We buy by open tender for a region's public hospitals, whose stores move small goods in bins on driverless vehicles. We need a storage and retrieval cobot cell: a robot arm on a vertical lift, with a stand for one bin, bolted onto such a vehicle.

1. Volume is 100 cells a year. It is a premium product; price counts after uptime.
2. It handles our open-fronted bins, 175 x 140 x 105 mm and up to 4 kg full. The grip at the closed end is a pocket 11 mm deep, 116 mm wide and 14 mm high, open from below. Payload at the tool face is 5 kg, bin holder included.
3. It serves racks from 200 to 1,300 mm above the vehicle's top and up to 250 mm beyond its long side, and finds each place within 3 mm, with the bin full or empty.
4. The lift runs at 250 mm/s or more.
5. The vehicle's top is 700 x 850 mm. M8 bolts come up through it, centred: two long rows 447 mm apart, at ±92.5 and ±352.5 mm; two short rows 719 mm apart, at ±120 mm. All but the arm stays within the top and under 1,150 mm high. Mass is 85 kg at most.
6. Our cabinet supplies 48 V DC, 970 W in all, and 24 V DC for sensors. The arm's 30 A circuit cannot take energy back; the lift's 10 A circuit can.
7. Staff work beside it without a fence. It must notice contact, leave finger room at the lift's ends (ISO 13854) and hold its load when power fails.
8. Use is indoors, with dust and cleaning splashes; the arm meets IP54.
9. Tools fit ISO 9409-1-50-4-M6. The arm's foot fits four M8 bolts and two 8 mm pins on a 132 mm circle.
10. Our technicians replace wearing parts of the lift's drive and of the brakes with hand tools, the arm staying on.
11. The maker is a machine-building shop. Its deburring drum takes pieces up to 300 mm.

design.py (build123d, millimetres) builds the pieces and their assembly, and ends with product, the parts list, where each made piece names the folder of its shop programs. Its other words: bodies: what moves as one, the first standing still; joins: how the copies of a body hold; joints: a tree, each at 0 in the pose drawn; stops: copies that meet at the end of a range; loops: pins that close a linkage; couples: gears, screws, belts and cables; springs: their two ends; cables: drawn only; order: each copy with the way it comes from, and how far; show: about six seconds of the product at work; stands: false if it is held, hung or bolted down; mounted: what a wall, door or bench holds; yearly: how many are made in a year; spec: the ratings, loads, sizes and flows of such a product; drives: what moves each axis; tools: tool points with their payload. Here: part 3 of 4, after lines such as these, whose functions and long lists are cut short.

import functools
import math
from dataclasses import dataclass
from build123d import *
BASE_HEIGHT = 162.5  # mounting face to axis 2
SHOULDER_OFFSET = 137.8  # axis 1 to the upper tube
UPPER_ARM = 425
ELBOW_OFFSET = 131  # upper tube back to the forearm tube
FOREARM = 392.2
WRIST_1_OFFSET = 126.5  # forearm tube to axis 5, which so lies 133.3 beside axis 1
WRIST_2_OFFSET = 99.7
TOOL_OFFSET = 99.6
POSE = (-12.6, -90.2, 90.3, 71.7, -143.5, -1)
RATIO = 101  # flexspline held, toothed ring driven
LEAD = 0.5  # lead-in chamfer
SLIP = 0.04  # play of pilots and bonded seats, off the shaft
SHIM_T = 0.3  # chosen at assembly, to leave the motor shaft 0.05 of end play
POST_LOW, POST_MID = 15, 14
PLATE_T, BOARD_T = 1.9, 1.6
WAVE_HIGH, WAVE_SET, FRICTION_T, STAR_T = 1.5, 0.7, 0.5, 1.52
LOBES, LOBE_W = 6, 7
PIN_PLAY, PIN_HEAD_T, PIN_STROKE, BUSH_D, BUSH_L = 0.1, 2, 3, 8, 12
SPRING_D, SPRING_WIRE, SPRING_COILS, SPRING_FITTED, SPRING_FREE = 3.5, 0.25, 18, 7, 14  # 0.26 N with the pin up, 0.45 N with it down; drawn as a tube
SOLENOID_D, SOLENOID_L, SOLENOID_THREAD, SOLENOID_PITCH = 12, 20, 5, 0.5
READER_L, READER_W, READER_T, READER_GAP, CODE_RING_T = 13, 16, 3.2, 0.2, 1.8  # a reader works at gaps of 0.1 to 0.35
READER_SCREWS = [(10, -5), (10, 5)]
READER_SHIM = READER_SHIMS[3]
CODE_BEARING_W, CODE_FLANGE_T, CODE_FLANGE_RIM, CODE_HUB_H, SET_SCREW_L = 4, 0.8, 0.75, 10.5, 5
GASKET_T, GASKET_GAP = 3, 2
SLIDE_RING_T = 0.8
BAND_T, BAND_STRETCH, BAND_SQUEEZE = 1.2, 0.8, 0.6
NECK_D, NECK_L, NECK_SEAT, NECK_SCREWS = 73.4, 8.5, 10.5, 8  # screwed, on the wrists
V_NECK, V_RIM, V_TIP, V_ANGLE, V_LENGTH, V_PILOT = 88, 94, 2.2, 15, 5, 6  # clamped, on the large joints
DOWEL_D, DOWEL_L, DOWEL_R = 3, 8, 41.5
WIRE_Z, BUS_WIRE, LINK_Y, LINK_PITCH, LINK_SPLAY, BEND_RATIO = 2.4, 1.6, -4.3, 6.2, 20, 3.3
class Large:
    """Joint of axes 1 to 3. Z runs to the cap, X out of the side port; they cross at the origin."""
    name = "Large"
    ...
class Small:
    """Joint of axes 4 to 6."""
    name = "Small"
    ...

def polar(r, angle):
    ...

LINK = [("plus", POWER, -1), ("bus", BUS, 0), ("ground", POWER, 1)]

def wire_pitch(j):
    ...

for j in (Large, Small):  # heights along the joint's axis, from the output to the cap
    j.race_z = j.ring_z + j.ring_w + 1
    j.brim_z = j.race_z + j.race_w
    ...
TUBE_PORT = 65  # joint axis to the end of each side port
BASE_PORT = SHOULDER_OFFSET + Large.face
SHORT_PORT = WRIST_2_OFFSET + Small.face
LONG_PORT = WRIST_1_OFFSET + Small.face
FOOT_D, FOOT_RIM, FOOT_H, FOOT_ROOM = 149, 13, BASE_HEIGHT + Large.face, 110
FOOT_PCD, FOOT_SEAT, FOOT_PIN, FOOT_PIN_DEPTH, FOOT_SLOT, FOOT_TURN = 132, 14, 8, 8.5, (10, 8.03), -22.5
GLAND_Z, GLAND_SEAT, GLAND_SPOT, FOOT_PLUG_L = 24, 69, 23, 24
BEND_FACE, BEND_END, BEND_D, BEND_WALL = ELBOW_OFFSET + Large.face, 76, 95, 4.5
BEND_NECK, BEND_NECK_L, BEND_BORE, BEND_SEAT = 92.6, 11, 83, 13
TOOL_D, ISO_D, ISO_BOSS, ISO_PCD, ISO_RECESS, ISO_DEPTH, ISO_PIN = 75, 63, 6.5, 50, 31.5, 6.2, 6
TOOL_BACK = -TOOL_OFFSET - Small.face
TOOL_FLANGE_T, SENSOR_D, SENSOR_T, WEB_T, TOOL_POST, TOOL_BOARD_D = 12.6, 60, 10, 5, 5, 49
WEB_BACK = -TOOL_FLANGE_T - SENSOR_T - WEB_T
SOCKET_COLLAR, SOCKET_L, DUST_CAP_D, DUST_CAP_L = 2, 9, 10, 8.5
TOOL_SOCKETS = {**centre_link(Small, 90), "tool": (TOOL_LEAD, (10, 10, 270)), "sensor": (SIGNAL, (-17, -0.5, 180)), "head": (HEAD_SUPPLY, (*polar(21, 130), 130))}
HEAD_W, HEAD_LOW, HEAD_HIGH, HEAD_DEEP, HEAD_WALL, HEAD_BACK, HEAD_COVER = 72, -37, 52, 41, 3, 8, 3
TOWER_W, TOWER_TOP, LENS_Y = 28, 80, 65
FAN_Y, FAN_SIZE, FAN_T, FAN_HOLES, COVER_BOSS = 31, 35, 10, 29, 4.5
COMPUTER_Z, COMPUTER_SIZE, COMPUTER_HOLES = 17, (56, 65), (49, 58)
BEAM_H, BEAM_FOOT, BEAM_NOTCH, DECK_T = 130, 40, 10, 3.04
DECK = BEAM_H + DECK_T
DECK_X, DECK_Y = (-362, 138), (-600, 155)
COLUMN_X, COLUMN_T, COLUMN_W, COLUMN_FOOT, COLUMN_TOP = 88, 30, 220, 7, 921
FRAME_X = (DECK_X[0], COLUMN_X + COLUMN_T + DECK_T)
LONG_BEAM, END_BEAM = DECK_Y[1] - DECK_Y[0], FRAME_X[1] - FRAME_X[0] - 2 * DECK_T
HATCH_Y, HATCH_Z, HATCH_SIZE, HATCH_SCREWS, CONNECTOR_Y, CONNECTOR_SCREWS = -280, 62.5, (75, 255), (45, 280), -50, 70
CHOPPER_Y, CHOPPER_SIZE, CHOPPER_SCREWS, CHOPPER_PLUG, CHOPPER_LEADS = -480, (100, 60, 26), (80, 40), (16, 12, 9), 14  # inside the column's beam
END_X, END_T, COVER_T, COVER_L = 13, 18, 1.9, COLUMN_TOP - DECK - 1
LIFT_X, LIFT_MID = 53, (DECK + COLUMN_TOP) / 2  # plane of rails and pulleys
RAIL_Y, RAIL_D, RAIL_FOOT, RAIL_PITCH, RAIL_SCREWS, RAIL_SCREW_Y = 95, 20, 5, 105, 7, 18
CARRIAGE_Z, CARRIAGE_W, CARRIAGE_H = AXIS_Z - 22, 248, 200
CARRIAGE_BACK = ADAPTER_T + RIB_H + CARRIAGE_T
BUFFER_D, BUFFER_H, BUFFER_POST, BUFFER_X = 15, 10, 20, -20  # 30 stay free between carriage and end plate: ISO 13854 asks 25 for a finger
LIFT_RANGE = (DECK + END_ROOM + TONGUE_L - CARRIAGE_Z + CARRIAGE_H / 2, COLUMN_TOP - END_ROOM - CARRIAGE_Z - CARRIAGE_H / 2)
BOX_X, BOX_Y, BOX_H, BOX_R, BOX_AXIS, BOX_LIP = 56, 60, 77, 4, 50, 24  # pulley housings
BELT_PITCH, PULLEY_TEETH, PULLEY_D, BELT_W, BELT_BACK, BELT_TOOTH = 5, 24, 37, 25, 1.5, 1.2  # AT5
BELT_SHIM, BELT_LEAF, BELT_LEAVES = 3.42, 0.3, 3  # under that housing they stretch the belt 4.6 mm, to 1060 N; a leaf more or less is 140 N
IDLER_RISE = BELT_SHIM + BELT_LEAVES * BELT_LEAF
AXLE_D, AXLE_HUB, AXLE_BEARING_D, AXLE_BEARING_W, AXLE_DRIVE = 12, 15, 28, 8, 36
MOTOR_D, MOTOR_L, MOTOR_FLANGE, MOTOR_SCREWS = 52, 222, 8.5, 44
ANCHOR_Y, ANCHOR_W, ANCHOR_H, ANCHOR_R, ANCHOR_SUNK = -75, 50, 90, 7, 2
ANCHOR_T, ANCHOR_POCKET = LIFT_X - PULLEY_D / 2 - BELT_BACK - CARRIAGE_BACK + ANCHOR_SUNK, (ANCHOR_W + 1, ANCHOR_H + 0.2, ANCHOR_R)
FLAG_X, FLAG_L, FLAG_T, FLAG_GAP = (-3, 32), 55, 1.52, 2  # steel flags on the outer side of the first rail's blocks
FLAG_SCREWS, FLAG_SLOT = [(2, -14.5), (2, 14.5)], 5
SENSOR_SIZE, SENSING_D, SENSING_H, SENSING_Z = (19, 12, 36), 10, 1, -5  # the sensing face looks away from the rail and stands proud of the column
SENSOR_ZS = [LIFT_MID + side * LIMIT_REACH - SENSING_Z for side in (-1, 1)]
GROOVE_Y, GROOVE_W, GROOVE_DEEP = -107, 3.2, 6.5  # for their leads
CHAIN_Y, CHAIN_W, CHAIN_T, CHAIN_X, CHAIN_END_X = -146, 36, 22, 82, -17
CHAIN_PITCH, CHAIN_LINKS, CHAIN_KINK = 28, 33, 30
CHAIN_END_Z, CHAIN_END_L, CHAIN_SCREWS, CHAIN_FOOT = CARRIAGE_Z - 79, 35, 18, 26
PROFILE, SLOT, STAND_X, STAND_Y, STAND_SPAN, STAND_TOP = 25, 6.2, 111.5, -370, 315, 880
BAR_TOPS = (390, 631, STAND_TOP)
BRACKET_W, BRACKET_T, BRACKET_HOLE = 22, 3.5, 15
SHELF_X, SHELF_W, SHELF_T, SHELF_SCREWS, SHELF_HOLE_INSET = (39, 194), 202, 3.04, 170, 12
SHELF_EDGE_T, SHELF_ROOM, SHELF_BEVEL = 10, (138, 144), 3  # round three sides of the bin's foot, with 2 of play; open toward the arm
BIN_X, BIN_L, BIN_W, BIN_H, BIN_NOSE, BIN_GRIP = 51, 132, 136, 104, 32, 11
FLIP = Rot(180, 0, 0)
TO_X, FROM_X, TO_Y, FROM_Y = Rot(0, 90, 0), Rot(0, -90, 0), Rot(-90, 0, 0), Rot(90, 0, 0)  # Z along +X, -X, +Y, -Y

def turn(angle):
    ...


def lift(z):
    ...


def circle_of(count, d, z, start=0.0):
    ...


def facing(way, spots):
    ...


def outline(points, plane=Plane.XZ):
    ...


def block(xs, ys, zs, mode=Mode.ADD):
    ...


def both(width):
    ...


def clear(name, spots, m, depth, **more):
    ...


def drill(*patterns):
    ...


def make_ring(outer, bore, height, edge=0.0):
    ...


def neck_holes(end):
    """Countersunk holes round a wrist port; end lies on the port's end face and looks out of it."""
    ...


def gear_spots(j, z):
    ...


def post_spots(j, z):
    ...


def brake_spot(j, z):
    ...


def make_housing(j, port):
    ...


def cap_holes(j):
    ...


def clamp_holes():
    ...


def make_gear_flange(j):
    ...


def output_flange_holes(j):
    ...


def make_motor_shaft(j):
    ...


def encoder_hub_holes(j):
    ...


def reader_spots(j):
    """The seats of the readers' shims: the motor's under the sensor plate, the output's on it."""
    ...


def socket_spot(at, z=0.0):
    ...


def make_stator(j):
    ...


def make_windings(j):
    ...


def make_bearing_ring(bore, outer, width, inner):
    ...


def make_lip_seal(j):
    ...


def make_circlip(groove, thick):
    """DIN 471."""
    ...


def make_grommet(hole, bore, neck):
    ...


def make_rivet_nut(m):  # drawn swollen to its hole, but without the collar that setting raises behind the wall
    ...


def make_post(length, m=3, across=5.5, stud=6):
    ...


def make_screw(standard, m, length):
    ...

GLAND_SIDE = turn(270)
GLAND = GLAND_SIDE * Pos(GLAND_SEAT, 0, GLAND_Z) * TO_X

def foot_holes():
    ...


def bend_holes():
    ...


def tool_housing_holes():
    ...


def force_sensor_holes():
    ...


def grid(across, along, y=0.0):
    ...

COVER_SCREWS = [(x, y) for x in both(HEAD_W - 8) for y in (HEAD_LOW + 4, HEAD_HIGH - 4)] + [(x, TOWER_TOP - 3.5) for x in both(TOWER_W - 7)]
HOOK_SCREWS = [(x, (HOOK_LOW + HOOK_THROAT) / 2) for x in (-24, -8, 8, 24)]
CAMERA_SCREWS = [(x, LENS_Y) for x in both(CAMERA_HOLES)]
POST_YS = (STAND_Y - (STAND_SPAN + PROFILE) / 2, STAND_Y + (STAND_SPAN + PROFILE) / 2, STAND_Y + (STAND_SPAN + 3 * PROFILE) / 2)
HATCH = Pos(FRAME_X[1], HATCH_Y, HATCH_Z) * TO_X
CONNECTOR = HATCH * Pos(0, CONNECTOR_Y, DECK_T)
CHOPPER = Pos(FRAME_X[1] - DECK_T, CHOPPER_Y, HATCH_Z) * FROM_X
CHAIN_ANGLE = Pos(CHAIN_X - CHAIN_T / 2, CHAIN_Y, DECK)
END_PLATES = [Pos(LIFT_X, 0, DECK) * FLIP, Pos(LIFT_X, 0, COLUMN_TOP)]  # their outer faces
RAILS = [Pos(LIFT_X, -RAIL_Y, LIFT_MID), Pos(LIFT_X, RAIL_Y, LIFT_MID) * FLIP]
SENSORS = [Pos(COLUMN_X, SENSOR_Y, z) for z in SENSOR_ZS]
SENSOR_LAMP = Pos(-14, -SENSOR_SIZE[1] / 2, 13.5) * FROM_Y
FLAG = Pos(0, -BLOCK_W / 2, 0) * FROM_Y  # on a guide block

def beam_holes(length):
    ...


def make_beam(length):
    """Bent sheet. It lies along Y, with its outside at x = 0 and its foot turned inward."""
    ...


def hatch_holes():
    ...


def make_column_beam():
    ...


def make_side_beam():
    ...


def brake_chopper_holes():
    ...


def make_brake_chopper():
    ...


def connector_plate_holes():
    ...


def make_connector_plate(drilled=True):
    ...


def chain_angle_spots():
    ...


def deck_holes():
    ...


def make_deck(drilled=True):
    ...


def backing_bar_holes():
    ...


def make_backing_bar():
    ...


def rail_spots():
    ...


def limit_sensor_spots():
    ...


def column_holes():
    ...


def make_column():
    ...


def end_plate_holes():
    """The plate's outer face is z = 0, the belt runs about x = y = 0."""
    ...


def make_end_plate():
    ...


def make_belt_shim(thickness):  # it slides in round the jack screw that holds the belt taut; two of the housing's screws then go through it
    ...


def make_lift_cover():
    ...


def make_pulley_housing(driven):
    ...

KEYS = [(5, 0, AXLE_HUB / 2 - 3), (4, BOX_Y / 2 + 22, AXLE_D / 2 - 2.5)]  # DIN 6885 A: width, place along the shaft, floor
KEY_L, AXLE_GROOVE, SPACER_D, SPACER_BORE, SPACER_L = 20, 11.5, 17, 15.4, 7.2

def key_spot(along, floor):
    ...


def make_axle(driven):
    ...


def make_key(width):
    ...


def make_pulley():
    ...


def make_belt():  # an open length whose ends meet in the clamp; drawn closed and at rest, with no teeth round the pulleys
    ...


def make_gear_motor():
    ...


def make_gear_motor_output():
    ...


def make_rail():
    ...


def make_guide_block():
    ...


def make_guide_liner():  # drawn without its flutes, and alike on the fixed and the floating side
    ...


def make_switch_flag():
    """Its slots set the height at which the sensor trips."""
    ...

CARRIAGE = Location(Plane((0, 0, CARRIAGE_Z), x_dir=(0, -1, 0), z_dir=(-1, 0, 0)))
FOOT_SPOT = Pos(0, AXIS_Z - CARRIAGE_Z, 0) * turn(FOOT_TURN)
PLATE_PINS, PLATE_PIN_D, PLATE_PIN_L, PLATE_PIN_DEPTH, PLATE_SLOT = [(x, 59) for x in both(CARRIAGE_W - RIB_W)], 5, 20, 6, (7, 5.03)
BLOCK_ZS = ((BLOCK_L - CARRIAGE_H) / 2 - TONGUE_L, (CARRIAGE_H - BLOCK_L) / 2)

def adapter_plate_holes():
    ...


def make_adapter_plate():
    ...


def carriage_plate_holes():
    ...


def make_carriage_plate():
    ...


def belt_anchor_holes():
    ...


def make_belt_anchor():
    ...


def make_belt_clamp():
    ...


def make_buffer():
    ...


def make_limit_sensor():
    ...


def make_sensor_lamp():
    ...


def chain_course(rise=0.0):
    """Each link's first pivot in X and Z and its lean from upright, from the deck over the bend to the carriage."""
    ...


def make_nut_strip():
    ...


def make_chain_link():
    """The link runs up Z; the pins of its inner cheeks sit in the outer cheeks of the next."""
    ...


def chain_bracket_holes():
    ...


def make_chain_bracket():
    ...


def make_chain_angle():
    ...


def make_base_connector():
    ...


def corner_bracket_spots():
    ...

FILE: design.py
def make_shelf_edge():
    """It holds the bin's foot on three sides, and its bevel leads the bin in; the arm draws the bin out through the open side."""
    front = sum(SHELF_X) / 2 - STAND_X - SHELF_ROOM[0] / 2
    with BuildPart() as rim:
        with BuildSketch():
            with Locations((sum(SHELF_X) / 2 - STAND_X, 0)):
                RectangleRounded(SHELF_X[1] - SHELF_X[0], SHELF_W, 3)
                RectangleRounded(*SHELF_ROOM, 4, mode=Mode.SUBTRACT)
        extrude(amount=SHELF_EDGE_T)
        chamfer(rim.faces().sort_by(Axis.Z)[-1].inner_wires()[0].edges(), SHELF_BEVEL)
        block((front - 20, front + 5), both(SHELF_ROOM[1] + 8), (0, SHELF_EDGE_T), Mode.SUBTRACT)  # the open side
        drill(clear("shelf screws", [Pos(0, y, SHELF_EDGE_T) for y in both(SHELF_SCREWS)], 5, SHELF_EDGE_T))
    return rim.part


def make_bin():
    side = [(0, 0), (BIN_L, 0), (BIN_L + 2, 27), (BIN_L + BIN_NOSE, 27), (BIN_L + 6, BIN_H), (0, BIN_H)]
    room = [(2, 2), (BIN_L - 2, 2), (BIN_L, 29), (BIN_L + BIN_NOSE - 3, 29), (BIN_L + BIN_NOSE - 10, 50), (2 * BIN_L, 50), (2 * BIN_L, BIN_H), (2, BIN_H)]
    with BuildPart() as box:
        extrude(outline(side), amount=BIN_W / 2, both=True)
        block((-2, BIN_L + 6), both(BIN_W + 6), (BIN_H - 12, BIN_H))  # stacking rim
        fillet(box.edges().filter_by(Axis.Z).filter_by_position(Axis.X, -2, 0), 4)
        for x in (*range(12, 40, 7), *range(BIN_L - 36, BIN_L - 8, 7)):
            block((x, x + 3), both(BIN_W + 4), (0, BIN_H))
        for y in (-54, -44, 44, 54):
            block((-1.5, 0), (y - 1.5, y + 1.5), (0, BIN_H))
        grip = [(0, BIN_H - 26), (0, BIN_H), (-2, BIN_H), (-BIN_GRIP - 2, BIN_H - 10, -3), (-BIN_GRIP - 2, BIN_H - 26)]  # the hook enters it from below
        extrude(outline(grip), amount=BIN_W / 2 - 8, both=True)
        block((-BIN_GRIP, 0), both(BIN_W - 20), (BIN_H - 26, BIN_H - 12), Mode.SUBTRACT)
        extrude(outline(room), amount=BIN_W / 2 - 2, both=True, mode=Mode.SUBTRACT)
    return box.part


# ================================================================ where the links stand
def frame(origin, x_dir, z_dir):
    return Location(Plane(origin, x_dir, z_dir))


FOOT = CARRIAGE * FOOT_SPOT
J1 = FOOT * lift(BASE_HEIGHT) * turn(POSE[0] - FOOT_TURN)
J2 = J1 * frame((SHOULDER_OFFSET, 0, 0), (0, 0, 1), (1, 0, 0)) * turn(POSE[1])
J3 = J2 * Pos(UPPER_ARM, 0, 0) * turn(180)
BEND = J3 * lift(-ELBOW_OFFSET) * turn(180 + POSE[2])
J4 = BEND * frame((FOREARM, 0, 0), (-1, 0, 0), (0, 0, -1))
J5 = J4 * turn(POSE[3]) * frame((0, 0, -WRIST_1_OFFSET), (0, 0, 1), (1, 0, 0))
J6 = J5 * turn(POSE[4]) * frame((0, 0, -WRIST_2_OFFSET), (0, 0, 1), (-1, 0, 0))
TOOL = J6 * turn(POSE[5]) * lift(-TOOL_OFFSET) * FLIP
HEAD = TOOL * turn(180)
FOOT_PLUG = GLAND * lift(-18)
TOOL_BOARD = TOOL * lift(WEB_BACK - TOOL_POST) * FLIP
TOOL_SOCKET = TOOL * tool_housing_holes()[3].spots[0]
PULLEY_HOUSINGS = [END_PLATES[0], END_PLATES[1] * lift(IDLER_RISE)]
AXLES = [housing * lift(BOX_AXIS) * TO_Y for housing in PULLEY_HOUSINGS]
GEAR_MOTOR = AXLES[0] * lift(BOX_Y / 2)
CHAIN_BODIES = ["frame", *(f"chain link {k}" for k in range(1, CHAIN_LINKS - 1)), "carriage"]
CHAIN = [(body, Pos(x, CHAIN_Y, z) * Rot(0, -lean, 0)) for body, (x, z, lean) in zip(CHAIN_BODIES, chain_course())]


@functools.cache
def chain_kinks(rise=0.0):
    leans = [lean for _, _, lean in chain_course(rise)]
    return {CHAIN_BODIES[k]: round(leans[k] - leans[k - 1], 3) for k in range(1, CHAIN_LINKS - 1)}


@dataclass
class Module:
    name: str
    j: type
    housing: str
    port: float
    at: Location
    output_turn: float
    body: str  # carries the housing
    output_body: str
    sense: int  # 1 if the output is the side toward the tool


MODULES = [Module("base", Large, "Base housing", BASE_PORT, J1, FOOT_TURN - POSE[0], "shoulder link", "carriage", -1),
           Module("shoulder", Large, "Arm housing", TUBE_PORT, J2, 180 - POSE[1], "upper arm", "shoulder link", -1),
           Module("elbow", Large, "Arm housing", TUBE_PORT, J3, 180 + POSE[2], "upper arm", "forearm", 1),
           Module("wrist 1", Small, "Short wrist housing", SHORT_PORT, J4, POSE[3], "forearm", "wrist 1 link", 1),
           Module("wrist 2", Small, "Long wrist housing", LONG_PORT, J5, POSE[4], "wrist 1 link", "wrist 2 link", 1),
           Module("wrist 3", Small, "Short wrist housing", SHORT_PORT, J6, POSE[5], "wrist 2 link", "tool", 1)]

# ================================================================ assembly, step by step
PLACES, BODIES, JOINS, SCREWS = {}, {"frame": []}, [], {}
JOINTS, LOOPS, COUPLES, DRIVES, SPRINGS, STOPS, CABLES = [], [], [], [], [], [], []
ABOVE, BELOW, RIGHT, LEFT, BEHIND, BEFORE = (0, 0, 1), (0, 0, -1), (1, 0, 0), (-1, 0, 0), (0, 1, 0), (0, -1, 0)
HERE = Location()
LOCKED, SEALED = " with thread lock", " with seal ring"
SET_SCREW = f"Set screw M3x{SET_SCREW_L}{LOCKED}"
SCREW_NAMES = {"ISO4762": "Cap screw M", "ISO7380": "Button screw M", "ISO10642": "Countersunk screw M", "TAPPING": "Tapping screw "}


def point(place, *at):
    return [round(v, 4) for v in (place * Pos(*(at or (0, 0, 0)))).position]


def heading(place, way=ABOVE):
    return [round(v, 6) for v in (place * Pos(*way)).position - place.position]


class Bench:
    """The steps that build one group; places and ways are given in the group's own frame."""

    def __init__(self, name, at=HERE, body="frame"):
        self.name, self.at, self.body, self.steps = name, at, body, []

    def aside(self, name, body=None):
        return Bench(f"{self.name} {name}", self.at, body or self.body)

    def copy(self, piece, place=HERE, body=None):
        PLACES.setdefault(piece, []).append(self.at * place)
        name = f"{piece}-{len(PLACES[piece])}"
        BODIES.setdefault(body or self.body, []).append(name)
        return name

    def step(self, names, way=ABOVE, travel=120):
        how = {"in_place": way} if isinstance(way, str) else {"from": heading(self.at, way), "travel": travel}
        self.steps.append({"put": list(names), **(how if self.steps else {})})

    def put(self, piece, place=HERE, way=ABOVE, travel=120, body=None, **joins):
        name = self.copy(piece, place, body)
        self.step([name], way, travel)
        JOINS.extend([name, other, how] for how, other in joins.items())
        return name

    def each(self, piece, places, way=ABOVE, travel=120):
        names = [self.copy(piece, place) for place in places]
        self.step(names, way, travel)
        return names

    def screws(self, standard, m, length, spots, body=None, travel=60, kind=""):
        piece, ways = f"{SCREW_NAMES[standard]}{m}x{length}{kind}", {}
        SCREWS[piece] = (standard, m, length)
        for spot in spots:
            ways.setdefault(tuple(heading(spot)), []).append(self.copy(piece, spot, body))
        for way, names in ways.items():
            self.step(names, way, length + travel)

    def fit(self, group, way=ABOVE, travel=120):
        self.steps.append({"group": group.name, "steps": group.steps})
        self.step([f"@{group.name}"], way, travel)

    def bearing(self, size, place, way, outer_body, inner_body, journal=None, seat=None):
        """Pressed on its journal or into its seat, by the ring that is tight."""
        outer, inner = self.copy(f"Bearing {size} outer ring", place, outer_body), self.copy(f"Bearing {size} inner ring", place, inner_body)
        self.step([outer, inner], way)
        JOINS.extend([name, other, "press"] for name, other in ((inner, journal), (outer, seat)) if other)
        return inner

    def board(self, piece, sockets):
        board = self.put(piece)
        for kind, at in sockets.values():
            self.put(kind.piece, socket_spot(at, BOARD_T), solder=board)


def sunk(holes):
    """Where the screws of a pattern bear."""
    depth = holes.bore[1] if holes.bore else (holes.sink - 2.24 * int(holes.d)) / 2 if holes.sink else 0
    return facing(lift(-depth), holes.spots)


def joint(name, kind, on, moves, place, **more):
    JOINTS.append({"name": name, "type": kind, "on": on, "moves": moves, "at": point(place), "axis": heading(place), **more})

def build_module(m):
    j, size, out = m.j, m.j.name, turn(m.output_turn)
    rotor, brake, slip = f"{m.name} rotor", f"{m.name} brake", f"{m.name} brake star"
    bench = Bench(f"{m.name} joint", m.at, m.body)
    housing = bench.put(m.housing)

    # from the output end: stator, shaft with gear flange and rotor, gear, output flange
    stator = [bench.copy(f"{size} {part}", lift(j.stack_z)) for part in ("stator", "stator windings")]
    bench.step(stator, BELOW)
    JOINS.append([stator[0], housing, "glue"])
    if j is Large:
        bench.put("Brake bush", brake_spot(j, j.deck - BUSH_L), press=housing)
    spindle = bench.aside("motor shaft", rotor)  # built under the press, with the shaft's end on the anvil
    shaft = spindle.put(f"{size} motor shaft")
    spindle.bearing(j.bearing, lift(j.rear_bearing), ABOVE, m.body, rotor, journal=shaft)
    rear = bench.aside("gear flange")
    flange = rear.put(f"{size} gear flange")
    rear.put(f"{size} lip seal", lift(j.seat) * FLIP, BELOW, press=flange)
    spindle.fit(rear)
    spinner = bench.aside("rotor", rotor)
    hub = spinner.put(f"{size} rotor hub", press=shaft)
    magnets = spinner.put(f"{size} rotor", lift(j.rotor_z), BELOW, glue=hub)
    spindle.fit(spinner)
    bench.fit(spindle, BELOW)
    gear = [bench.copy(f"{size} wave generator", body=rotor), bench.copy(f"{size} flexspline"), bench.copy(f"{size} crossed roller outer ring"),
            bench.copy(f"{size} crossed roller inner ring", out, m.output_body), bench.copy(f"{size} circular spline", out, m.output_body)]
    bench.step(gear, BELOW)
    bench.screws("ISO4762", j.m, j.gear_screw, facing(FLIP, gear_spots(j, j.race_z)), kind=LOCKED)
    JOINS.append([gear[0], shaft, "press"])  # here and for the front bearing, the hub's end is on the anvil
    bench.bearing(j.bearing, lift(j.front_bearing), BELOW, m.output_body, rotor, journal=shaft)
    front = bench.aside("output flange", m.output_body)
    output = front.put(f"{size} output flange", out)
    tube = front.put(f"{size} cable tube", lift(j.flange_end + 1), press=output)
    front.put(f"{size} grommet", lift(j.flange_end) * FLIP, BELOW, press=tube)
    front.put(f"{size} lip seal", lift(j.front_bearing - j.seal_w), press=output)
    front.put(f"{size} bearing shim", lift(j.front_bearing - SHIM_T))
    bench.fit(front, BELOW, 150)
    bench.screws("ISO4762", j.m, j.ring_screw, [out * s for s in sunk(output_flange_holes(j)[0])], m.output_body, kind=LOCKED)

    # from the cap end: the lead guard, and the brake, whose parts all pass over the motor's encoder ring
    bench.each(f"Standoff M3x{POST_LOW}", post_spots(j, j.deck))
    bench.put(f"{size} lead guard", lift(j.deck))
    spring_seat = brake_spot(j, j.pin_z - j.pin_shank - SPRING_FITTED)
    spring = bench.put("Brake spring", spring_seat)
    bench.put(f"{size} brake pin", brake_spot(j, j.pin_z), body=brake)
    bench.put(f"{size} wave spring", lift(j.wave_z - WAVE_SET / 2), body=rotor)
    lining = bench.put(f"{size} friction ring", lift(j.star_z - FRICTION_T), body=rotor)
    star = bench.put(f"{size} brake star", lift(j.star_z) * turn(j.pin_angle + 180 / LOBES), body=slip)
    bench.put(f"{size} friction ring", lift(j.star_z + STAR_T), body=rotor)
    bench.put(f"{size} circlip", lift(j.clip_z), body=rotor)

    # encoders, solenoid and board
    bench.put(f"{size} motor encoder ring", lift(j.motor_code_z), body=rotor, glue=hub)
    sensors = Bench(f"{m.name} sensor plate", m.at * lift(j.plate_z), m.body)
    plate = sensors.put(f"{size} sensor plate")
    race = sensors.bearing(j.code_bearing, lift(PLATE_T + CODE_FLANGE_T - CODE_BEARING_W), ABOVE, m.body, m.output_body, seat=plate)
    # A depth gauge laid across the posts measures the motor's ring; the output's is measured on its hub and bearing. Each shim is what reader and gap leave of that.
    for seat in reader_spots(j):
        spot = seat * lift(READER_SHIM)
        sensors.put("Reader shim", seat, heading(seat))
        sensors.put("Encoder reader", spot, heading(spot))
        sensors.screws("ISO4762", 2, 6, [spot * Pos(*xy, READER_T) for xy in READER_SCREWS], kind=LOCKED)
    solenoid = [sensors.copy("Brake solenoid", brake_spot(j, PLATE_T)), sensors.copy("Brake solenoid plunger", brake_spot(j, PLATE_T), brake)]
    sensors.step(solenoid)
    code = bench.aside("output encoder", m.output_body)
    code_hub = code.put(f"{size} encoder hub", turn(j.set_screw_angle), press=race)
    code.put(f"{size} output encoder ring", lift(j.output_code_z), BELOW, glue=code_hub)
    sensors.fit(code)
    bench.fit(sensors)  # it slides over the cable tube, and lifts off again when the set screw is slack
    screw = turn(j.set_screw_angle) * Pos(j.tube_d / 2 - SLIP / 4 + SET_SCREW_L, 0, encoder_hub_holes(j).spots[0].position.Z) * TO_X
    bench.put(SET_SCREW, screw, heading(screw), 60, m.output_body)
    bench.each(f"Standoff M3x{POST_MID}", post_spots(j, j.plate_z + PLATE_T))
    bench.put(f"{size} grommet", lift(j.tube_top), body=m.output_body, press=tube)
    drive = Bench(f"{m.name} drive board", m.at * lift(j.board_z), m.body)
    drive.board(f"{size} drive board", j.sockets)
    bench.fit(drive)
    bench.each(f"Standoff M3x{j.post_top}", post_spots(j, j.board_z + BOARD_T))

    near, far = (m.body, m.output_body)[::m.sense]
    angle = POSE[MODULES.index(m)]  # a full turn each way from the axis's zero; the controller keeps the arm clear of itself, lift, deck and stand
    joint(m.name, "hinge", near, far, m.at * lift(j.race_z + j.race_w / 2), range=[-360 - angle, 360 - angle])
    joint(rotor, "hinge", m.body, rotor, m.at * lift(j.rear_bearing))
    joint(slip, "hinge", rotor, slip, m.at * lift(j.star_z), holds_by=[lining, star])  # it slips when the pin stops it
    joint(brake, "slide", m.body, brake, m.at * brake_spot(j, j.pin_z), range=[0, PIN_STROKE])
    COUPLES.append({"follows": rotor, "drive": m.name, "ratio": m.sense * RATIO, "between": [gear[0], gear[4 if m.sense > 0 else 1]], "unit": True})
    DRIVES.append({"joint": m.name, "by": [stator[0], magnets], "rated": 120 if j is Large else 14, "peak": 150 if j is Large else 28, "speed": 180, "brake": True})
    DRIVES.append({"joint": brake, "by": solenoid, "rated": 0.9, "peak": 2.2, "speed": 100})  # warm, at full stroke and held shut
    SPRINGS.append({"copy": spring, "from": [m.body, point(m.at * spring_seat)], "to": [brake, point(m.at * spring_seat, 0, 0, SPRING_FITTED)]})
    STOPS.extend({"joint": brake, "at": at, "between": solenoid[::-1]} for at in (0, PIN_STROKE))
    return bench, housing, output


def set_rivet_nuts(bench, wall, holes, place=HERE):
    for spot in holes.spots:
        bench.put(holes.name, place * spot, heading(place * spot), 40, crimp=wall)  # set with a pull tool


def build_frame(cell):
    """Beams, deck and backing bar are one steel weldment; the machined column is bolted into it."""
    x, y = sum(FRAME_X) / 2, sum(DECK_Y) / 2
    places = [Pos(FRAME_X[1], y, 0), Pos(x, DECK_Y[1], 0) * turn(90), Pos(x, DECK_Y[0], 0) * turn(270), Pos(FRAME_X[0], y, 0) * turn(180)]
    right = cell.put("Column beam", places[0])
    far, near = (cell.put("End beam", place, travel=150, weld=right) for place in places[1:3])
    left = cell.put("Side beam", places[3], LEFT, 150, weld=far)
    backing = cell.put("Backing bar", weld=right)
    deck = cell.put("Deck", weld=right)
    JOINS.extend([a, b, "weld"] for a, b in ((left, near), (deck, far), (deck, near), (deck, left), (backing, deck)))
    set_rivet_nuts(cell, deck, deck_holes()[0])
    set_rivet_nuts(cell, right, hatch_holes(), places[0])
    for beam, place, length in zip((right, far, near, left), places, (LONG_BEAM, END_BEAM, END_BEAM, LONG_BEAM)):
        set_rivet_nuts(cell, beam, beam_holes(length), place)
    cell.put("Frame grommet", Pos(CHAIN_X, CHAIN_Y, DECK), press=deck)
    cell.put("Brake chopper", CHOPPER, LEFT, 60)  # the chopper and the stand's posts go on while the bare frame can lie on its side
    cell.screws("ISO4762", 4, 12, [CHOPPER * spot * lift(DECK_T) for spot in brake_chopper_holes()[0].spots])
    cell.put("Stand post", Pos(STAND_X, POST_YS[0], DECK))
    cell.put("Wide stand post", Pos(STAND_X, POST_YS[1], DECK))
    cell.screws("ISO4762", 6, 25, backing_bar_holes()[0].spots, travel=BEAM_H)
    cell.put("Column", travel=150)
    cell.each("Washer M8", facing(lift(DECK_T), column_holes()[3].spots), RIGHT)
    cell.screws("ISO4762", 8, 20, facing(lift(DECK_T + 1.6), column_holes()[3].spots), kind=LOCKED)


def build_pulley_end(cell, name, end, place, axle_at):
    body = f"{name.lower()} pulley"
    cell.put("End plate", end, LEFT, 500)
    cell.screws("ISO4762", 6, 40, [end * spot * lift(COLUMN_T) for spot in end_plate_holes()[3].spots], kind=LOCKED)
    box = Bench(f"{name.lower()} end")
    housing = box.put(f"{name} pulley housing", place)
    pulley = box.put("Belt pulley", axle_at, heading(end, BELOW), body=body)
    hub_key, motor_key = ((f"Key {width}x{width}x{KEY_L}", key_spot(along, floor)) for width, along, floor in KEYS)
    keyed = Bench(f"{name.lower()} axle", axle_at, body)
    axle = keyed.put(f"{name} axle")
    keyed.put(*hub_key, RIGHT)
    box.fit(keyed, heading(axle_at))
    for side in (axle_at, axle_at * FLIP):
        seat = side * lift(BOX_Y / 2 - AXLE_BEARING_W)
        box.put("Pulley spacer", seat * lift(-SPACER_L), heading(side), body=body)
        box.bearing(6001, seat, heading(side), "frame", body, axle, housing)
        box.put("Axle circlip", side * lift(BOX_Y / 2), heading(side), body=body)
    if name == "Drive":
        box.put(motor_key[0], axle_at * motor_key[1], RIGHT, body=body)
    cell.fit(box, heading(end), 150)
    JOINTS.append({"name": body, "type": "hinge", "on": "frame", "moves": body, "at": point(axle_at), "axis": BEHIND})
    return pulley


def fit_belt(cell):
    """The belt is closed while it is slack, with the idler's housing down on its plate and nine teeth of each end in the clamp.
    The jack screws then raise the housing until the free run, plucked, sounds 63 to 67 Hz; shims and leaves fill the gap."""
    belt, top = cell.put("Toothed belt", Pos(LIFT_X, 0, 0), "threaded"), END_PLATES[1]
    anchor = CARRIAGE * Pos(0, ANCHOR_Y, ANCHOR_SUNK - CARRIAGE_BACK)
    clamp = cell.copy("Belt clamp", anchor * lift(-ANCHOR_T), "carriage")
    cell.steps.append({"put": [clamp], "path": [[5, 0, 0], [0, -42, 0], [-100, 0, 0]]})
    cell.put("Belt anchor", anchor, LEFT, body="carriage")
    cell.screws("ISO4762", 5, 16, [anchor * s for s in sunk(belt_anchor_holes()[1])], "carriage", kind=LOCKED)
    cell.screws("ISO4762", 5, 25, [top * spot * lift(25 - END_T - IDLER_RISE) for spot in end_plate_holes()[4].spots], kind=LOCKED)
    for side in (top, top * turn(180)):
        for k in range(BELT_LEAVES):
            cell.put("Belt shim leaf", side * lift(k * BELT_LEAF), heading(side, BEHIND))
        cell.put("Belt shim", side * lift(IDLER_RISE - BELT_SHIM), heading(side, BEHIND))
    cell.screws("ISO4762", 5, 35, [top * spot for spot in end_plate_holes()[0].spots])
    return belt, clamp


def build_lift(cell):
    pulleys = [build_pulley_end(cell, "Drive", END_PLATES[0], PULLEY_HOUSINGS[0], AXLES[0])]
    cell.screws("ISO4762", 5, 30, [END_PLATES[0] * spot for spot in end_plate_holes()[0].spots])
    motor = [cell.copy("Lift gear motor", GEAR_MOTOR), cell.copy("Lift gear motor output", GEAR_MOTOR, "drive pulley")]
    cell.step(motor, BEFORE, 60)
    cell.screws("ISO4762", 5, 16, [GEAR_MOTOR * Pos(*xy, MOTOR_FLANGE) for xy in grid(MOTOR_SCREWS, MOTOR_SCREWS)], travel=MOTOR_L)
    hatch = Bench("connector plate", HATCH)
    set_rivet_nuts(hatch, hatch.put("Connector plate"), connector_plate_holes())
    hatch.put("Base connector", Pos(0, CONNECTOR_Y, DECK_T))
    hatch.screws("ISO4762", 4, 12, facing(lift(4), connector_plate_holes().spots))
    cell.fit(hatch, RIGHT)
    cell.screws("ISO4762", 4, 12, [HATCH * Pos(*xy, DECK_T) for xy in grid(*HATCH_SCREWS)])
    for sensor in SENSORS:
        cell.step([cell.copy("Limit sensor", sensor), cell.copy("Limit sensor lamp", sensor * SENSOR_LAMP)], LEFT)
        cell.screws("ISO4762", 3, 16, [sensor * spot * lift(8) for spot in limit_sensor_spots()])
    for rail in RAILS:
        blocks = [Pos(LIFT_X, rail.position.Y, CARRIAGE_Z + z) for z in BLOCK_ZS]
        cell.step([cell.copy("Guide rail", rail), *[cell.copy(piece, place, "carriage") for place in blocks for piece in ("Guide block", "Guide liner")]], LEFT)
        cell.screws("ISO4762", 5, 16, [rail * spot for spot in rail_spots()])
    for z in BLOCK_ZS:
        flag = Pos(LIFT_X, -RAIL_Y, CARRIAGE_Z + z) * FLAG
        cell.put("Switch flag", flag, BEFORE, 40, "carriage")
        cell.screws("ISO7380", 3, 6, [flag * Pos(*xy, FLAG_T) for xy in FLAG_SCREWS], "carriage", kind=LOCKED)
    pulleys.append(build_pulley_end(cell, "Idler", END_PLATES[1], PULLEY_HOUSINGS[1], AXLES[1]))
    for end in END_PLATES:
        for piece, height in (("Buffer standoff", 0), ("Rubber buffer", BUFFER_POST)):
            cell.each(piece, [end * spot * lift(height) for spot in end_plate_holes()[1].spots], heading(end, BELOW), 60)
    belt, clamp = fit_belt(cell)
    carriage = Bench("carriage plate", CARRIAGE, "carriage")
    plate = carriage.put("Carriage plate")
    for xy in PLATE_PINS:
        carriage.put("Carriage pin", Pos(*xy, -CARRIAGE_BACK), press=plate)
    cell.fit(carriage, LEFT)
    cell.screws("ISO4762", 6, 14, [CARRIAGE * s for s in sunk(carriage_plate_holes()[1])], "carriage", kind=LOCKED)
    cell.screws("ISO4762", 5, 25, [CARRIAGE * s for s in sunk(carriage_plate_holes()[2])], "carriage", kind=LOCKED)
    cell.put("Lift cover", Pos(END_X, 0, LIFT_MID) * FROM_X, LEFT)  # for a belt change it is drawn out upward; the arm stays on
    cell.screws("ISO7380", 4, 8, [end * spot * lift(COVER_T) for end in END_PLATES for spot in end_plate_holes()[2].spots])
    adapter = cell.put("Adapter plate", CARRIAGE, LEFT, body="carriage")
    cell.screws("ISO4762", 5, 16, [CARRIAGE * s for s in sunk(adapter_plate_holes()[0])], "carriage")
    for spot in adapter_plate_holes()[2].spots:
        cell.put("Foot pin", CARRIAGE * spot * lift(-9), LEFT, body="carriage", press=adapter)
    joint("lift", "slide", "frame", "carriage", Pos(LIFT_X, 0, CARRIAGE_Z), range=list(LIFT_RANGE))
    STOPS.extend([{"joint": "lift", "at": LIFT_RANGE[0], "between": ["Guide block-1", "Rubber buffer-2"]},
                  {"joint": "lift", "at": LIFT_RANGE[1], "between": ["Guide block-2", "Rubber buffer-3"]}])
    COUPLES.extend([{"follows": "drive pulley", "drive": "lift", "ratio": 360 / (PULLEY_TEETH * BELT_PITCH), "between": [pulleys[0], clamp], "belt": belt},
                    {"follows": "idler pulley", "drive": "drive pulley", "between": pulleys[::-1], "belt": belt}])
    # At full reach the liners bear 1750 N in all; with a friction of 0.2 and 317 N of weight, lifting takes 670 N.
    DRIVES.append({"joint": "lift", "by": motor, "rated": 700, "peak": 1000, "speed": 300, "brake": True})  # 1 N m x 15 x 0.9 on a 19.1 mm radius


def build_chain(cell):
    fixed = Bench("fixed chain end")
    fixed.put("Chain angle", CHAIN_ANGLE)
    fixed.put("Chain link", CHAIN[0][1], RIGHT)
    fixed.put("Nut strip", CHAIN[0][1])
    fixed.screws("ISO7380", 4, 8, [CHAIN_ANGLE * s for s in chain_angle_spots()[1]])
    cell.fit(fixed, BEFORE)
    cell.screws("ISO7380", 4, 12, [CHAIN_ANGLE * s for s in chain_angle_spots()[0]])
    moving = Bench("moving chain end", body="carriage")
    moving.put("Chain bracket", lift(CHAIN_END_Z))
    moving.put("Chain link", CHAIN[-1][1], LEFT)
    moving.put("Nut strip", CHAIN[-1][1])
    moving.screws("ISO4762", 4, 20, [lift(CHAIN_END_Z) * s for s in chain_bracket_holes()[1].spots])
    cell.fit(moving, BEFORE)
    cell.screws("ISO4762", 4, 12, [lift(CHAIN_END_Z) * s for s in chain_bracket_holes()[0].spots], "carriage")
    for before, (body, place) in zip(CHAIN_BODIES, CHAIN[1:-1]):
        cell.put("Chain link", place, "opened", body=body)
        kink = chain_kinks()[body]
        joint(body, "hinge", before, body, place * FROM_Y, range=[-1 - kink, CHAIN_KINK - kink], limp=True)
    LOOPS.append({"between": CHAIN_BODIES[-2:], "at": point(CHAIN[-1][1]), "axis": BEFORE})


def clamp_coupling(cell, face, body, rims):
    """Two clamp halves round the V rims at that face, and the band over them."""
    halves = [face * turn(angle) for angle in (0, 180)]
    names = [cell.put("Clamp half", half, heading(half, BEHIND), 70, body) for half in halves]
    JOINS.extend([name, rim, "clamp"] for name in names for rim in rims)
    cell.screws("ISO4762", 4, 16, [half * clamp_holes()[0].spots[0] for half in halves], body, kind=LOCKED)
    cell.put("Large band", face * lift(-V_LENGTH - BAND_SQUEEZE / 2), "threaded", body=body)  # bands wait on the next link and are slid over


def screwed_coupling(cell, end, body):
    cell.screws("ISO10642", 3, 10, sunk(neck_holes(end)), body, kind=LOCKED)
    cell.put("Small band", end * lift(-NECK_L - BAND_SQUEEZE / 2), "threaded", body=body)


def build_tool_flange():
    tool = Bench("tool flange", TOOL, "tool")
    tool.put("Tool housing")
    face = tool.aside("sensor")
    flange = face.put("Tool flange")
    face.put("Tool grommet", lift(-ISO_DEPTH), press=flange)
    face.put("Tool flange O-ring", lift(3 - TOOL_FLANGE_T), BELOW)
    face.put("Force sensor", lift(WEB_BACK + WEB_T), BELOW)
    face.screws("ISO4762", 3, 12, [lift(WEB_BACK + WEB_T) * s for s in sunk(force_sensor_holes()[1])])
    tool.fit(face)
    tool.screws("ISO4762", 3, 10, tool_housing_holes()[0].spots)
    tool.put("Tool socket", tool_housing_holes()[3].spots[0], RIGHT)
    tool.put("Dust cap", tool_housing_holes()[3].spots[0] * lift(SOCKET_COLLAR), RIGHT)
    tool.each(f"Standoff M3x{TOOL_POST}", tool_housing_holes()[1].spots, BELOW)
    card = Bench("tool board", TOOL_BOARD, "tool")
    card.board("Tool board", TOOL_SOCKETS)
    tool.fit(card, BELOW)
    tool.screws("ISO7380", 3, 5, facing(lift(TOOL_POST + BOARD_T), tool_housing_holes()[1].spots))
    tool.put("Tool pin", Pos(ISO_PCD / 2, 0, -6))  # a push fit, shut in by the head
    return tool


def build_arm(cell):
    def dowel(face, body, into):
        cell.put("Coupling dowel", face * Pos(DOWEL_R, 0, -DOWEL_L / 2), heading(face), 20, body, press=into)

    def slide_ring(bench, m):
        bench.put(f"{m.j.name} slide ring", lift(m.j.skirt - SLIP - SLIDE_RING_T), BELOW, body=m.output_body)
    benches, housings, outputs = zip(*map(build_module, MODULES))
    ports = [m.at * Pos(m.port, 0, 0) * TO_X for m in MODULES]
    for bench, m in zip(benches, MODULES):
        slide_ring(bench, m)

    stand = Bench("foot", FOOT, "carriage")
    foot = stand.put("Foot")
    stand.put("Cable gland", GLAND, heading(GLAND))
    stand.put("Foot plug", FOOT_PLUG, BELOW)
    cell.fit(stand, LEFT)
    cell.screws("ISO4762", 8, 25, [FOOT * s * lift(1.6) for s in foot_holes()[0].spots], "carriage")
    cell.steps.insert(-1, {"put": [cell.copy("Washer M8", FOOT * s, "carriage") for s in foot_holes()[0].spots], "from": LEFT, "travel": 120})
    dowel(FOOT * lift(FOOT_H), "carriage", foot)
    cell.fit(benches[0], heading(J1))
    clamp_coupling(cell, J1 * lift(Large.face), "carriage", (foot, outputs[0]))
    dowel(ports[0], "shoulder link", housings[0])
    cell.fit(benches[1], heading(J2))
    clamp_coupling(cell, ports[0], "shoulder link", (housings[0], outputs[1]))
    dowel(ports[1], "upper arm", housings[1])
    tube = cell.put("Upper arm tube", ports[1], heading(ports[1]), body="upper arm")
    clamp_coupling(cell, ports[1], "upper arm", (housings[1], tube))
    benches[2].put("Coupling dowel", Pos(TUBE_PORT, 0, 0) * TO_X * Pos(DOWEL_R, 0, -DOWEL_L / 2), RIGHT, press=housings[2])
    cell.fit(benches[2], heading(ports[1]))
    clamp_coupling(cell, ports[2], "upper arm", (housings[2], tube))
    elbow = Bench("elbow bend", BEND, "forearm")
    bend = elbow.put("Elbow bend")
    elbow.put("Coupling dowel", Pos(DOWEL_R, 0, BEND_FACE - DOWEL_L / 2), press=bend)
    cell.fit(elbow, heading(BEND, BELOW))
    clamp_coupling(cell, J3 * lift(Large.face), "forearm", (bend, outputs[2]))
    mouth = BEND * Pos(BEND_END, 0, 0) * TO_X
    cell.put("Forearm tube", mouth, heading(mouth), body="forearm")
    cell.screws("ISO10642", 4, 12, [BEND * s for s in sunk(bend_holes()[1])], "forearm", kind=LOCKED)
    cell.put("Elbow band", mouth * lift(-BEND_NECK_L - BAND_SQUEEZE / 2), "threaded", body="forearm")
    for bench, m, port in list(zip(benches, MODULES, ports))[3:]:
        cell.fit(bench, heading(port, BELOW))
        screwed_coupling(cell, port, m.body)
    cell.fit(build_tool_flange(), heading(TOOL))
    screwed_coupling(cell, TOOL * lift(TOOL_BACK) * FLIP, "tool")
    for m in MODULES:  # the caps go on when all wires are plugged
        cell.put(f"{m.j.name} cap gasket", m.at * m.j.seam_plane.location * lift((GASKET_GAP - GASKET_T) / 2), heading(m.at), 60, m.body)
        cell.put(f"{m.j.name} cap", m.at, heading(m.at), 60, m.body)
        cell.screws("ISO7380", 3, 6, [m.at * s for s in cap_holes(m.j).spots], m.body, kind=SEALED)


def build_head(cell):
    out = heading(HEAD)
    body = cell.put("Head body", HEAD, out, body="tool")
    cell.step([cell.copy("Head sleeve", HEAD * s, "tool") for s in circle_of(4, ISO_PCD, 0, 45)], out)
    cell.step([cell.copy("Head washer", HEAD * s, "tool") for s in circle_of(4, ISO_PCD, HEAD_BACK, 45)], out)
    cell.screws("ISO4762", 6, 16, [HEAD * s for s in circle_of(4, ISO_PCD, HEAD_BACK + 1.6, 45)], "tool")
    cell.put("Head computer", HEAD * lift(COMPUTER_Z), out, body="tool")
    cell.screws("TAPPING", 2.2, 6.5, [HEAD * Pos(*xy, COMPUTER_Z + BOARD_T) for xy in grid(*COMPUTER_HOLES)], "tool")
    front = Bench("head front", HEAD * lift(HEAD_DEEP), "tool")
    cover = front.put("Head cover")
    front.put("Camera pane", Pos(0, LENS_Y, HEAD_COVER), glue=cover)
    front.put("Bin hook", lift(HEAD_COVER))
    front.screws("TAPPING", 2.9, 19, [Pos(*xy, -COVER_BOSS) * FLIP for xy in HOOK_SCREWS])
    front.put("Fan", Pos(0, FAN_Y, -COVER_BOSS - FAN_T), BELOW)
    front.screws("TAPPING", 2.9, 16, [Pos(*xy, -COVER_BOSS - FAN_T) * FLIP for xy in grid(FAN_HOLES, FAN_HOLES, FAN_Y)])
    front.put("Camera", Pos(0, LENS_Y, -COVER_BOSS), BELOW)
    front.screws("TAPPING", 2.2, 6.5, [Pos(*xy, -COVER_BOSS - 1) * FLIP for xy in CAMERA_SCREWS])
    cell.fit(front, out)  # silicone seals the cover's rim, and the body's back round the tool flange
    cell.screws("TAPPING", 2.9, 13, [HEAD * Pos(*xy, HEAD_DEEP + HEAD_COVER) for xy in COVER_SCREWS], "tool")


def build_stand(cell):
    in_slot = lift(-BRACKET_T - 2)
    shelf = Pos(STAND_X, STAND_Y, BAR_TOPS[1])
    for top in BAR_TOPS:
        under = top == STAND_TOP
        brackets = [frame((STAND_X, STAND_Y + side * STAND_SPAN / 2, top - under * PROFILE), (0, -side, 0), BELOW if under else ABOVE) for side in (-1, 1)]
        on_bar, on_post = ([bracket * spot for bracket in brackets] for spot in corner_bracket_spots())
        cell.each("Slot nut", facing(in_slot, on_post), travel=STAND_TOP)
        bar = Bench(f"stand bar at {top}")
        bar.put("Stand bar", Pos(STAND_X, STAND_Y - STAND_SPAN / 2, top - PROFILE / 2) * TO_Y)
        for spot, y, way in zip(on_bar, both(SHELF_SCREWS), (BEFORE, BEHIND)):
            bar.each("Slot nut", [shelf * Pos(0, y, -2) * turn(90)] * (top == BAR_TOPS[1]) + [spot * in_slot], way)
        cell.fit(bar, RIGHT)
        cell.each("Corner bracket", brackets, RIGHT)
        cell.screws("ISO7380", 5, 10, on_bar + on_post)
    cell.put("Shelf", shelf, RIGHT, 200)
    cell.put("Shelf edge", shelf * lift(SHELF_T), RIGHT, 200)
    cell.each("Shelf washer", [shelf * Pos(0, y, SHELF_T + SHELF_EDGE_T) for y in both(SHELF_SCREWS)])
    cell.screws("ISO4762", 5, 20, [shelf * Pos(0, y, SHELF_T + SHELF_EDGE_T + 1) for y in both(SHELF_SCREWS)])
    cell.steps.append({"put": [cell.copy("Bin", Pos(BIN_X, STAND_Y, BAR_TOPS[1] + SHELF_T), "bin")], "path": [[0, 0, 20], [200, 0, 0]]})  # over the edge
    JOINTS.append({"name": "bin", "type": "slide", "on": "frame", "moves": "bin", "at": point(shelf), "axis": [-0.96, 0, 0.28], "range": [0, 520], "loose": True})


CELL = Bench("cell")
for build in (build_frame, build_lift, build_chain, build_arm, build_head, build_stand):
    build(CELL)


# ================================================================ cables
def course(body, place, *stops):
    return [[body, point(place, *at), heading(place, way)] for at, way in stops]


def backward(stops):
    return [[body, at, [-v for v in way]] for body, at, way in stops[::-1]]


def cable(d, colour, stops):
    CABLES.append({"d": d, "finish": f"{colour} plastic", "through": stops})


def from_centre(j, at, side, z, way):
    """From a centre socket at the height z to the axis, and round a bend along it."""
    x, y, angle = at
    out, bend = Vector(polar(1, angle)), BEND_RATIO * j.wire
    knee = Vector(x, y, z) + out * (j.link_reach + 2 * (not side))
    return [((x, y, z), tuple(out)), (tuple(knee - out * bend), tuple(out)), (tuple(knee + Vector(way) * bend), way)]


def through_shaft(m, pole, side, twist=0):
    """From the board down the cable tube and out of the output flange."""
    j, y, swing = m.j, side * wire_pitch(m.j), (m.output_turn + twist + 180) % 360 - 180
    return (course(m.body, m.at, *from_centre(j, j.sockets[f"centre {pole}"][1], side, j.wire_z, BELOW))
            + course(m.body, m.at * turn(swing / 2), ((0, y, j.seat), BELOW))
            + course(m.output_body, m.at * turn(swing), ((0, y, j.flange_end), BELOW)))


def over_rim(j, x, y):
    """Up behind the lead guard and into a socket at the board's flat."""
    riser = math.sqrt(j.riser ** 2 - y * y)
    return [((riser, y, j.wire_z + x - riser), ABOVE), ((x, y, j.wire_z), LEFT)]


def through_port(m, pole, y):
    j, bend = m.j, 13 if m.j is Large else 9.5
    return course(m.body, m.at, ((j.riser + bend, y, 0), LEFT), ((j.riser, y - 0.5, bend), ABOVE), *over_rim(j, *j.sockets[f"port {pole}"][1][:2]))


def wire_arm():
    base, shoulder, elbow, wrist_1, wrist_2, wrist_3 = MODULES
    for colour, (pole, _, side) in zip(("red", "white", "black"), LINK):  # the bus pair is drawn as one lead
        a, b, thick = side * wire_pitch(Large), side * wire_pitch(Small), Large.wire if side else BUS_WIRE
        inlet = course("carriage", FOOT * FOOT_PLUG, ((0, a, -FOOT_PLUG_L), BELOW)) + course("carriage", FOOT * GLAND_SIDE, ((0, a, GLAND_Z + 27), ABOVE))
        outlet = course("tool", TOOL_BOARD, *from_centre(Small, TOOL_SOCKETS[f"centre {pole}"][1], side, BOARD_T + WIRE_Z, ABOVE))
        cable(thick, colour, inlet + backward(through_shaft(base, pole, side)))
        cable(thick, colour, through_shaft(shoulder, pole, side) + through_port(base, pole, a))
        cable(thick, colour, backward(through_port(shoulder, pole, a)) + course("upper arm", J2, ((UPPER_ARM / 2, 0, a), RIGHT)) + through_port(elbow, pole, a))
        cable(thick, colour, through_shaft(elbow, pole, side) + course("forearm", BEND, ((60, a, 0), RIGHT)) + through_port(wrist_1, pole, a))
        cable(Small.wire, colour, through_shaft(wrist_1, pole, side, 180) + through_port(wrist_2, pole, b))
        cable(Small.wire, colour, through_shaft(wrist_2, pole, side) + through_port(wrist_3, pole, b))
        cable(Small.wire, colour, through_shaft(wrist_3, pole, side, 90) + backward(outlet))


def wire_joints():
    for m in MODULES:
        j = m.j
        z, bend = j.deck - j.phase_wire / 2 - 0.5, BEND_RATIO * j.phase_wire
        for colour, side in (("blue", -1), ("yellow", 0), ("green", 1)):
            y = j.phase_y + side * (j.phase_wire + 0.3)
            start, x = (math.sqrt(r * r - y * y) for r in (j.stator_d / 2 - j.stator_rim, j.riser))
            cable(j.phase_wire, colour, course(m.body, m.at, ((start, y, z), RIGHT), ((x - bend, y, z), RIGHT), ((x, y, z + bend), ABOVE),
                                               *over_rim(j, j.motor_at[0], j.motor_at[1] + side * j.phase_pitch)))
        for r, angle, seat in zip(j.reader_rs, j.reader_angles, reader_spots(j)):
            x, z = j.reader_riser, j.plate_z + point(seat, 0, 0, READER_SHIM + READER_T / 2)[2]
            cable(1.5, "grey", course(m.body, m.at * turn(angle), ((r + READER_L, 0, z), RIGHT), ((x - 5, 0, z), RIGHT), ((x, 0, z + 5), ABOVE),
                                      ((x, 0, j.wire_z - 5), ABOVE), ((x - 5, 0, j.wire_z), LEFT)))
        coil, socket = brake_spot(j, j.wire_z), socket_spot(j.brake_at, j.wire_z)
        aim = (socket * Pos(6, 0, 0)).position - coil.position
        for colour, y in (("red", -0.6), ("black", 0.6)):
            cable(0.9, colour, course(m.body, m.at * coil * turn(math.degrees(math.atan2(aim.Y, aim.X))), ((SOLENOID_D / 2, y, 0), RIGHT))
                  + course(m.body, m.at * socket, ((0, -y, 0), LEFT)))

def wire_tool():
    z, under, rim = BOARD_T + WIRE_Z, -TOOL_POST / 2, COMPUTER_SIZE[1] / 2
    tool, sensor = (course("tool", TOOL_BOARD * socket_spot(TOOL_SOCKETS[use][1], z), ((0, 0, 0), RIGHT)) for use in ("tool", "sensor"))
    cable(1.6, "grey", tool + course("tool", TOOL_BOARD, ((20, 0, z), RIGHT)) + course("tool", TOOL_SOCKET, ((0, 0, -6), ABOVE)))
    cable(0.4, "orange", sensor + course("tool", TOOL_BOARD, ((-23, 5, z), LEFT), ((-26.5, 5, 1), BELOW), ((-23, 5, under), RIGHT),
                                         ((-9, 2, under), RIGHT), ((-4.5, 2, -7), BELOW), ((-4.5, 2, -TOOL_POST - WEB_T), BELOW)))  # the force sensor's flat lead
    *at, angle = TOOL_SOCKETS["head"][1]
    edge, bend = TOOL_BOARD_D / 2 + 0.5, (z - under) / 2
    for colour, v in (("red", -0.5), ("black", 0.5)):  # the head's supply, round the board's rim and through the flange; the fan
        cable(0.9, colour, course("tool", TOOL_BOARD * turn(angle), ((math.hypot(*at), v, z), RIGHT), ((edge, v, z), RIGHT), ((edge + bend, v, z - bend), BELOW),
                                  ((edge, v, under), LEFT), ((bend, v, under), LEFT), ((0, v, under - bend), BELOW))
              + course("tool", HEAD, ((v, 0, HEAD_BACK), ABOVE), ((v, bend, HEAD_BACK + bend), BEHIND), ((v, rim, HEAD_BACK + bend), BEHIND),
                       ((v, rim + bend, HEAD_BACK + 2 * bend), ABOVE), ((v, rim, COMPUTER_Z + BOARD_T / 2), BEFORE)))
        cable(0.9, colour, course("tool", HEAD, ((-24.5 - v, 4, COMPUTER_Z + 9), ABOVE), ((-24.5 - v, 11, 33), BEHIND), ((-FAN_SIZE / 2, 21.5 + v, 33), RIGHT)))
    cable(0.4, "white", course("tool", HEAD, ((0, 29, COMPUTER_Z + 4), BEHIND), ((0, 46, 25.5), BEHIND), ((0, 54, 29), BEHIND), ((0, 60, HEAD_DEEP - COVER_BOSS - 1), ABOVE)))


def wire_lift():
    x, y, z = point(CONNECTOR, 0, 0, -10)
    bend, mouth = 27, 23
    _, loop_y, loop_z = point(FOOT * GLAND, 0, bend, mouth)  # the middle of the last bend, which runs out along the gland's axis
    low = loop_z - bend
    # The arm's cable is tied to the cross bars of both end links; the ties are left out
    cable(8, "black", course("frame", HERE, ((x, y + 17, z + 4), LEFT), ((x - bend, y + 17 + bend, z + 4), BEHIND), ((x - bend, CHAIN_Y - bend, z + 4), BEHIND),
                             ((x - bend, CHAIN_Y, z + 4 + bend), ABOVE), ((CHAIN_X, CHAIN_Y, BEAM_H - 2), ABOVE))
          + [stop for body, place in CHAIN[10:] for stop in course(body, place, ((0, 0, CHAIN_PITCH / 2), ABOVE))]
          + course("carriage", HERE, ((CHAIN_END_X, CHAIN_Y, low + bend), BELOW), ((CHAIN_END_X, CHAIN_Y + bend, low), BEHIND),
                   ((-GLAND_Z, loop_y, low), BEHIND), ((-GLAND_Z, loop_y + bend, loop_z), ABOVE))
          + course("carriage", FOOT * GLAND, ((0, 0, mouth), BELOW)) + course("carriage", FOOT * FOOT_PLUG, ((0, 0, 0), BELOW)))
    for d, colour, u in ((5, "orange", 10), (4, "green", 3)):  # lift motor: power and brake, encoder
        cable(d, colour, course("frame", HERE, ((x, y + u - 10, z + 6), LEFT)) + course("frame", GEAR_MOTOR, ((u, -12, MOTOR_L), BELOW)))
    for colour, u in (("red", -4), ("black", 4)):  # the brake chopper, across the arm's rail
        cable(Large.wire, colour, course("frame", CHOPPER, ((u, CHOPPER_SIZE[1] / 2 + CHOPPER_PLUG[1], CHOPPER_LEADS), BEHIND))
              + course("frame", HERE, ((x - 10, y - 28, z + u), BEHIND), ((x, y - 18, z + u), RIGHT)))
    for k, height in enumerate(SENSOR_ZS):  # one behind the other in the column's groove
        end, deep, run = height - SENSOR_SIZE[2] / 2, COLUMN_X + 1.7 + 3.1 * k, z - 4 - 4 * k
        cable(3, "black", course("frame", HERE, ((COLUMN_X - 2, GROOVE_Y, end), BELOW), ((deep, GROOVE_Y, end - 18), BELOW), ((deep, GROOVE_Y, run + 40), BELOW),
                                 ((COLUMN_X - 3, GROOVE_Y, run + 12), BELOW), ((COLUMN_X - 3, GROOVE_Y - 12, run), BEFORE),
                                 ((x - 15, y + 20, run), BEFORE), ((x, y + 5, run), RIGHT)))


for wire in (wire_arm, wire_joints, wire_tool, wire_lift):
    wire()


def placed(piece, shape=None):
    shape = shape or make_screw(*SCREWS[piece])
    return [place * shape for place in PLACES[piece]]


if __name__ == "__main__":
    assembly = Compound(children=[
        *placed("Column beam", make_column_beam()),  # Column beam
        *placed("End beam", make_beam(END_BEAM)),  # End beam
        *placed("Side beam", make_side_beam()),  # Side beam
        *placed("Backing bar", make_backing_bar()),  # Backing bar
        *placed("Deck", make_deck()),  # Deck
        *placed("Column", make_column()),  # Column
        *placed("Rivet nut M4", make_rivet_nut(4)),  # Rivet nut M4
        *placed("Rivet nut M8", make_rivet_nut(8)),  # Rivet nut M8
        *placed("Frame grommet", make_grommet(12, 8.5, 4)),  # Frame grommet
        *placed("Brake chopper", make_brake_chopper()),  # Brake chopper
        *placed("End plate", make_end_plate()),  # End plate
        *placed("Buffer standoff", make_post(BUFFER_POST, 4, 8, 8)),  # Buffer standoff
        *placed("Rubber buffer", make_buffer()),  # Rubber buffer
        *placed("Drive pulley housing", make_pulley_housing(driven=True)),  # Drive pulley housing
        *placed("Belt pulley", make_pulley()),  # Belt pulley
        *placed("Drive axle", make_axle(driven=True)),  # Drive axle
        *placed("Key 5x5x20", make_key(5)),  # Key 5x5x20
        *placed("Pulley spacer", make_ring(SPACER_D, SPACER_BORE, SPACER_L)),  # Pulley spacer
        *placed("Bearing 6001 outer ring", make_bearing_ring(AXLE_D, AXLE_BEARING_D, AXLE_BEARING_W, inner=False)),  # Bearing 6001 outer ring
        *placed("Bearing 6001 inner ring", make_bearing_ring(AXLE_D, AXLE_BEARING_D, AXLE_BEARING_W, inner=True)),  # Bearing 6001 inner ring
        *placed("Axle circlip", make_circlip(AXLE_GROOVE, 1)),  # Axle circlip
        *placed("Key 4x4x20", make_key(4)),  # Key 4x4x20
        *placed("Lift gear motor", make_gear_motor()),  # Lift gear motor
        *placed("Lift gear motor output", make_gear_motor_output()),  # Lift gear motor output
        *placed("Connector plate", make_connector_plate()),  # Connector plate
        *placed("Base connector", make_base_connector()),  # Base connector
        *placed("Limit sensor", make_limit_sensor()),  # Limit sensor
        *placed("Limit sensor lamp", make_sensor_lamp()),  # Limit sensor lamp
        *placed("Guide rail", make_rail()),  # Guide rail
        *placed("Guide block", make_guide_block()),  # Guide block
        *placed("Guide liner", make_guide_liner()),  # Guide liner
        *placed("Switch flag", make_switch_flag()),  # Switch flag
        *placed("Idler pulley housing", make_pulley_housing(driven=False)),  # Idler pulley housing
        *placed("Idler axle", make_axle(driven=False)),  # Idler axle
        *placed("Belt shim", make_belt_shim(BELT_SHIM)),  # Belt shim
        *placed("Belt shim leaf", make_belt_shim(BELT_LEAF)),  # Belt shim leaf
        *placed("Toothed belt", make_belt()),  # Toothed belt
        *placed("Carriage plate", make_carriage_plate()),  # Carriage plate
        *placed("Carriage pin", make_ring(PLATE_PIN_D, 0, PLATE_PIN_L, LEAD)),  # Carriage pin
        *placed("Belt anchor", make_belt_anchor()),  # Belt anchor
        *placed("Belt clamp", make_belt_clamp()),  # Belt clamp
        *placed("Lift cover", make_lift_cover()),  # Lift cover
        *placed("Adapter plate", make_adapter_plate()),  # Adapter plate
        *placed("Foot pin", make_ring(FOOT_PIN, 0, 16, LEAD)),  # Foot pin
        *placed("Chain angle", make_chain_angle()),  # Chain angle
        *placed("Chain link", make_chain_link()),  # Chain link
        *placed("Nut strip", make_nut_strip()),  # Nut strip
        *placed("Chain bracket", make_chain_bracket()),  # Chain bracket
        *placed("Base housing", make_housing(Large, BASE_PORT)),  # Base housing
        *placed("Large stator", make_stator(Large)),  # Large stator
        *placed("Large stator windings", make_windings(Large)),  # Large stator windings
        *placed("Large gear flange", make_gear_flange(Large)),  # Large gear flange
        *placed("Large lip seal", make_lip_seal(Large)),  # Large lip seal
        *placed("Bearing 6805 outer ring", make_bearing_ring(Large.shaft_d, Large.bearing_d, Large.bearing_w, inner=False)),  # Bearing 6805 outer ring
        *placed("Bearing 6805 inner ring", make_bearing_ring(Large.shaft_d, Large.bearing_d, Large.bearing_w, inner=True)),  # Bearing 6805 inner ring
        *placed("Large motor shaft", make_motor_shaft(Large)),  # Large motor shaft
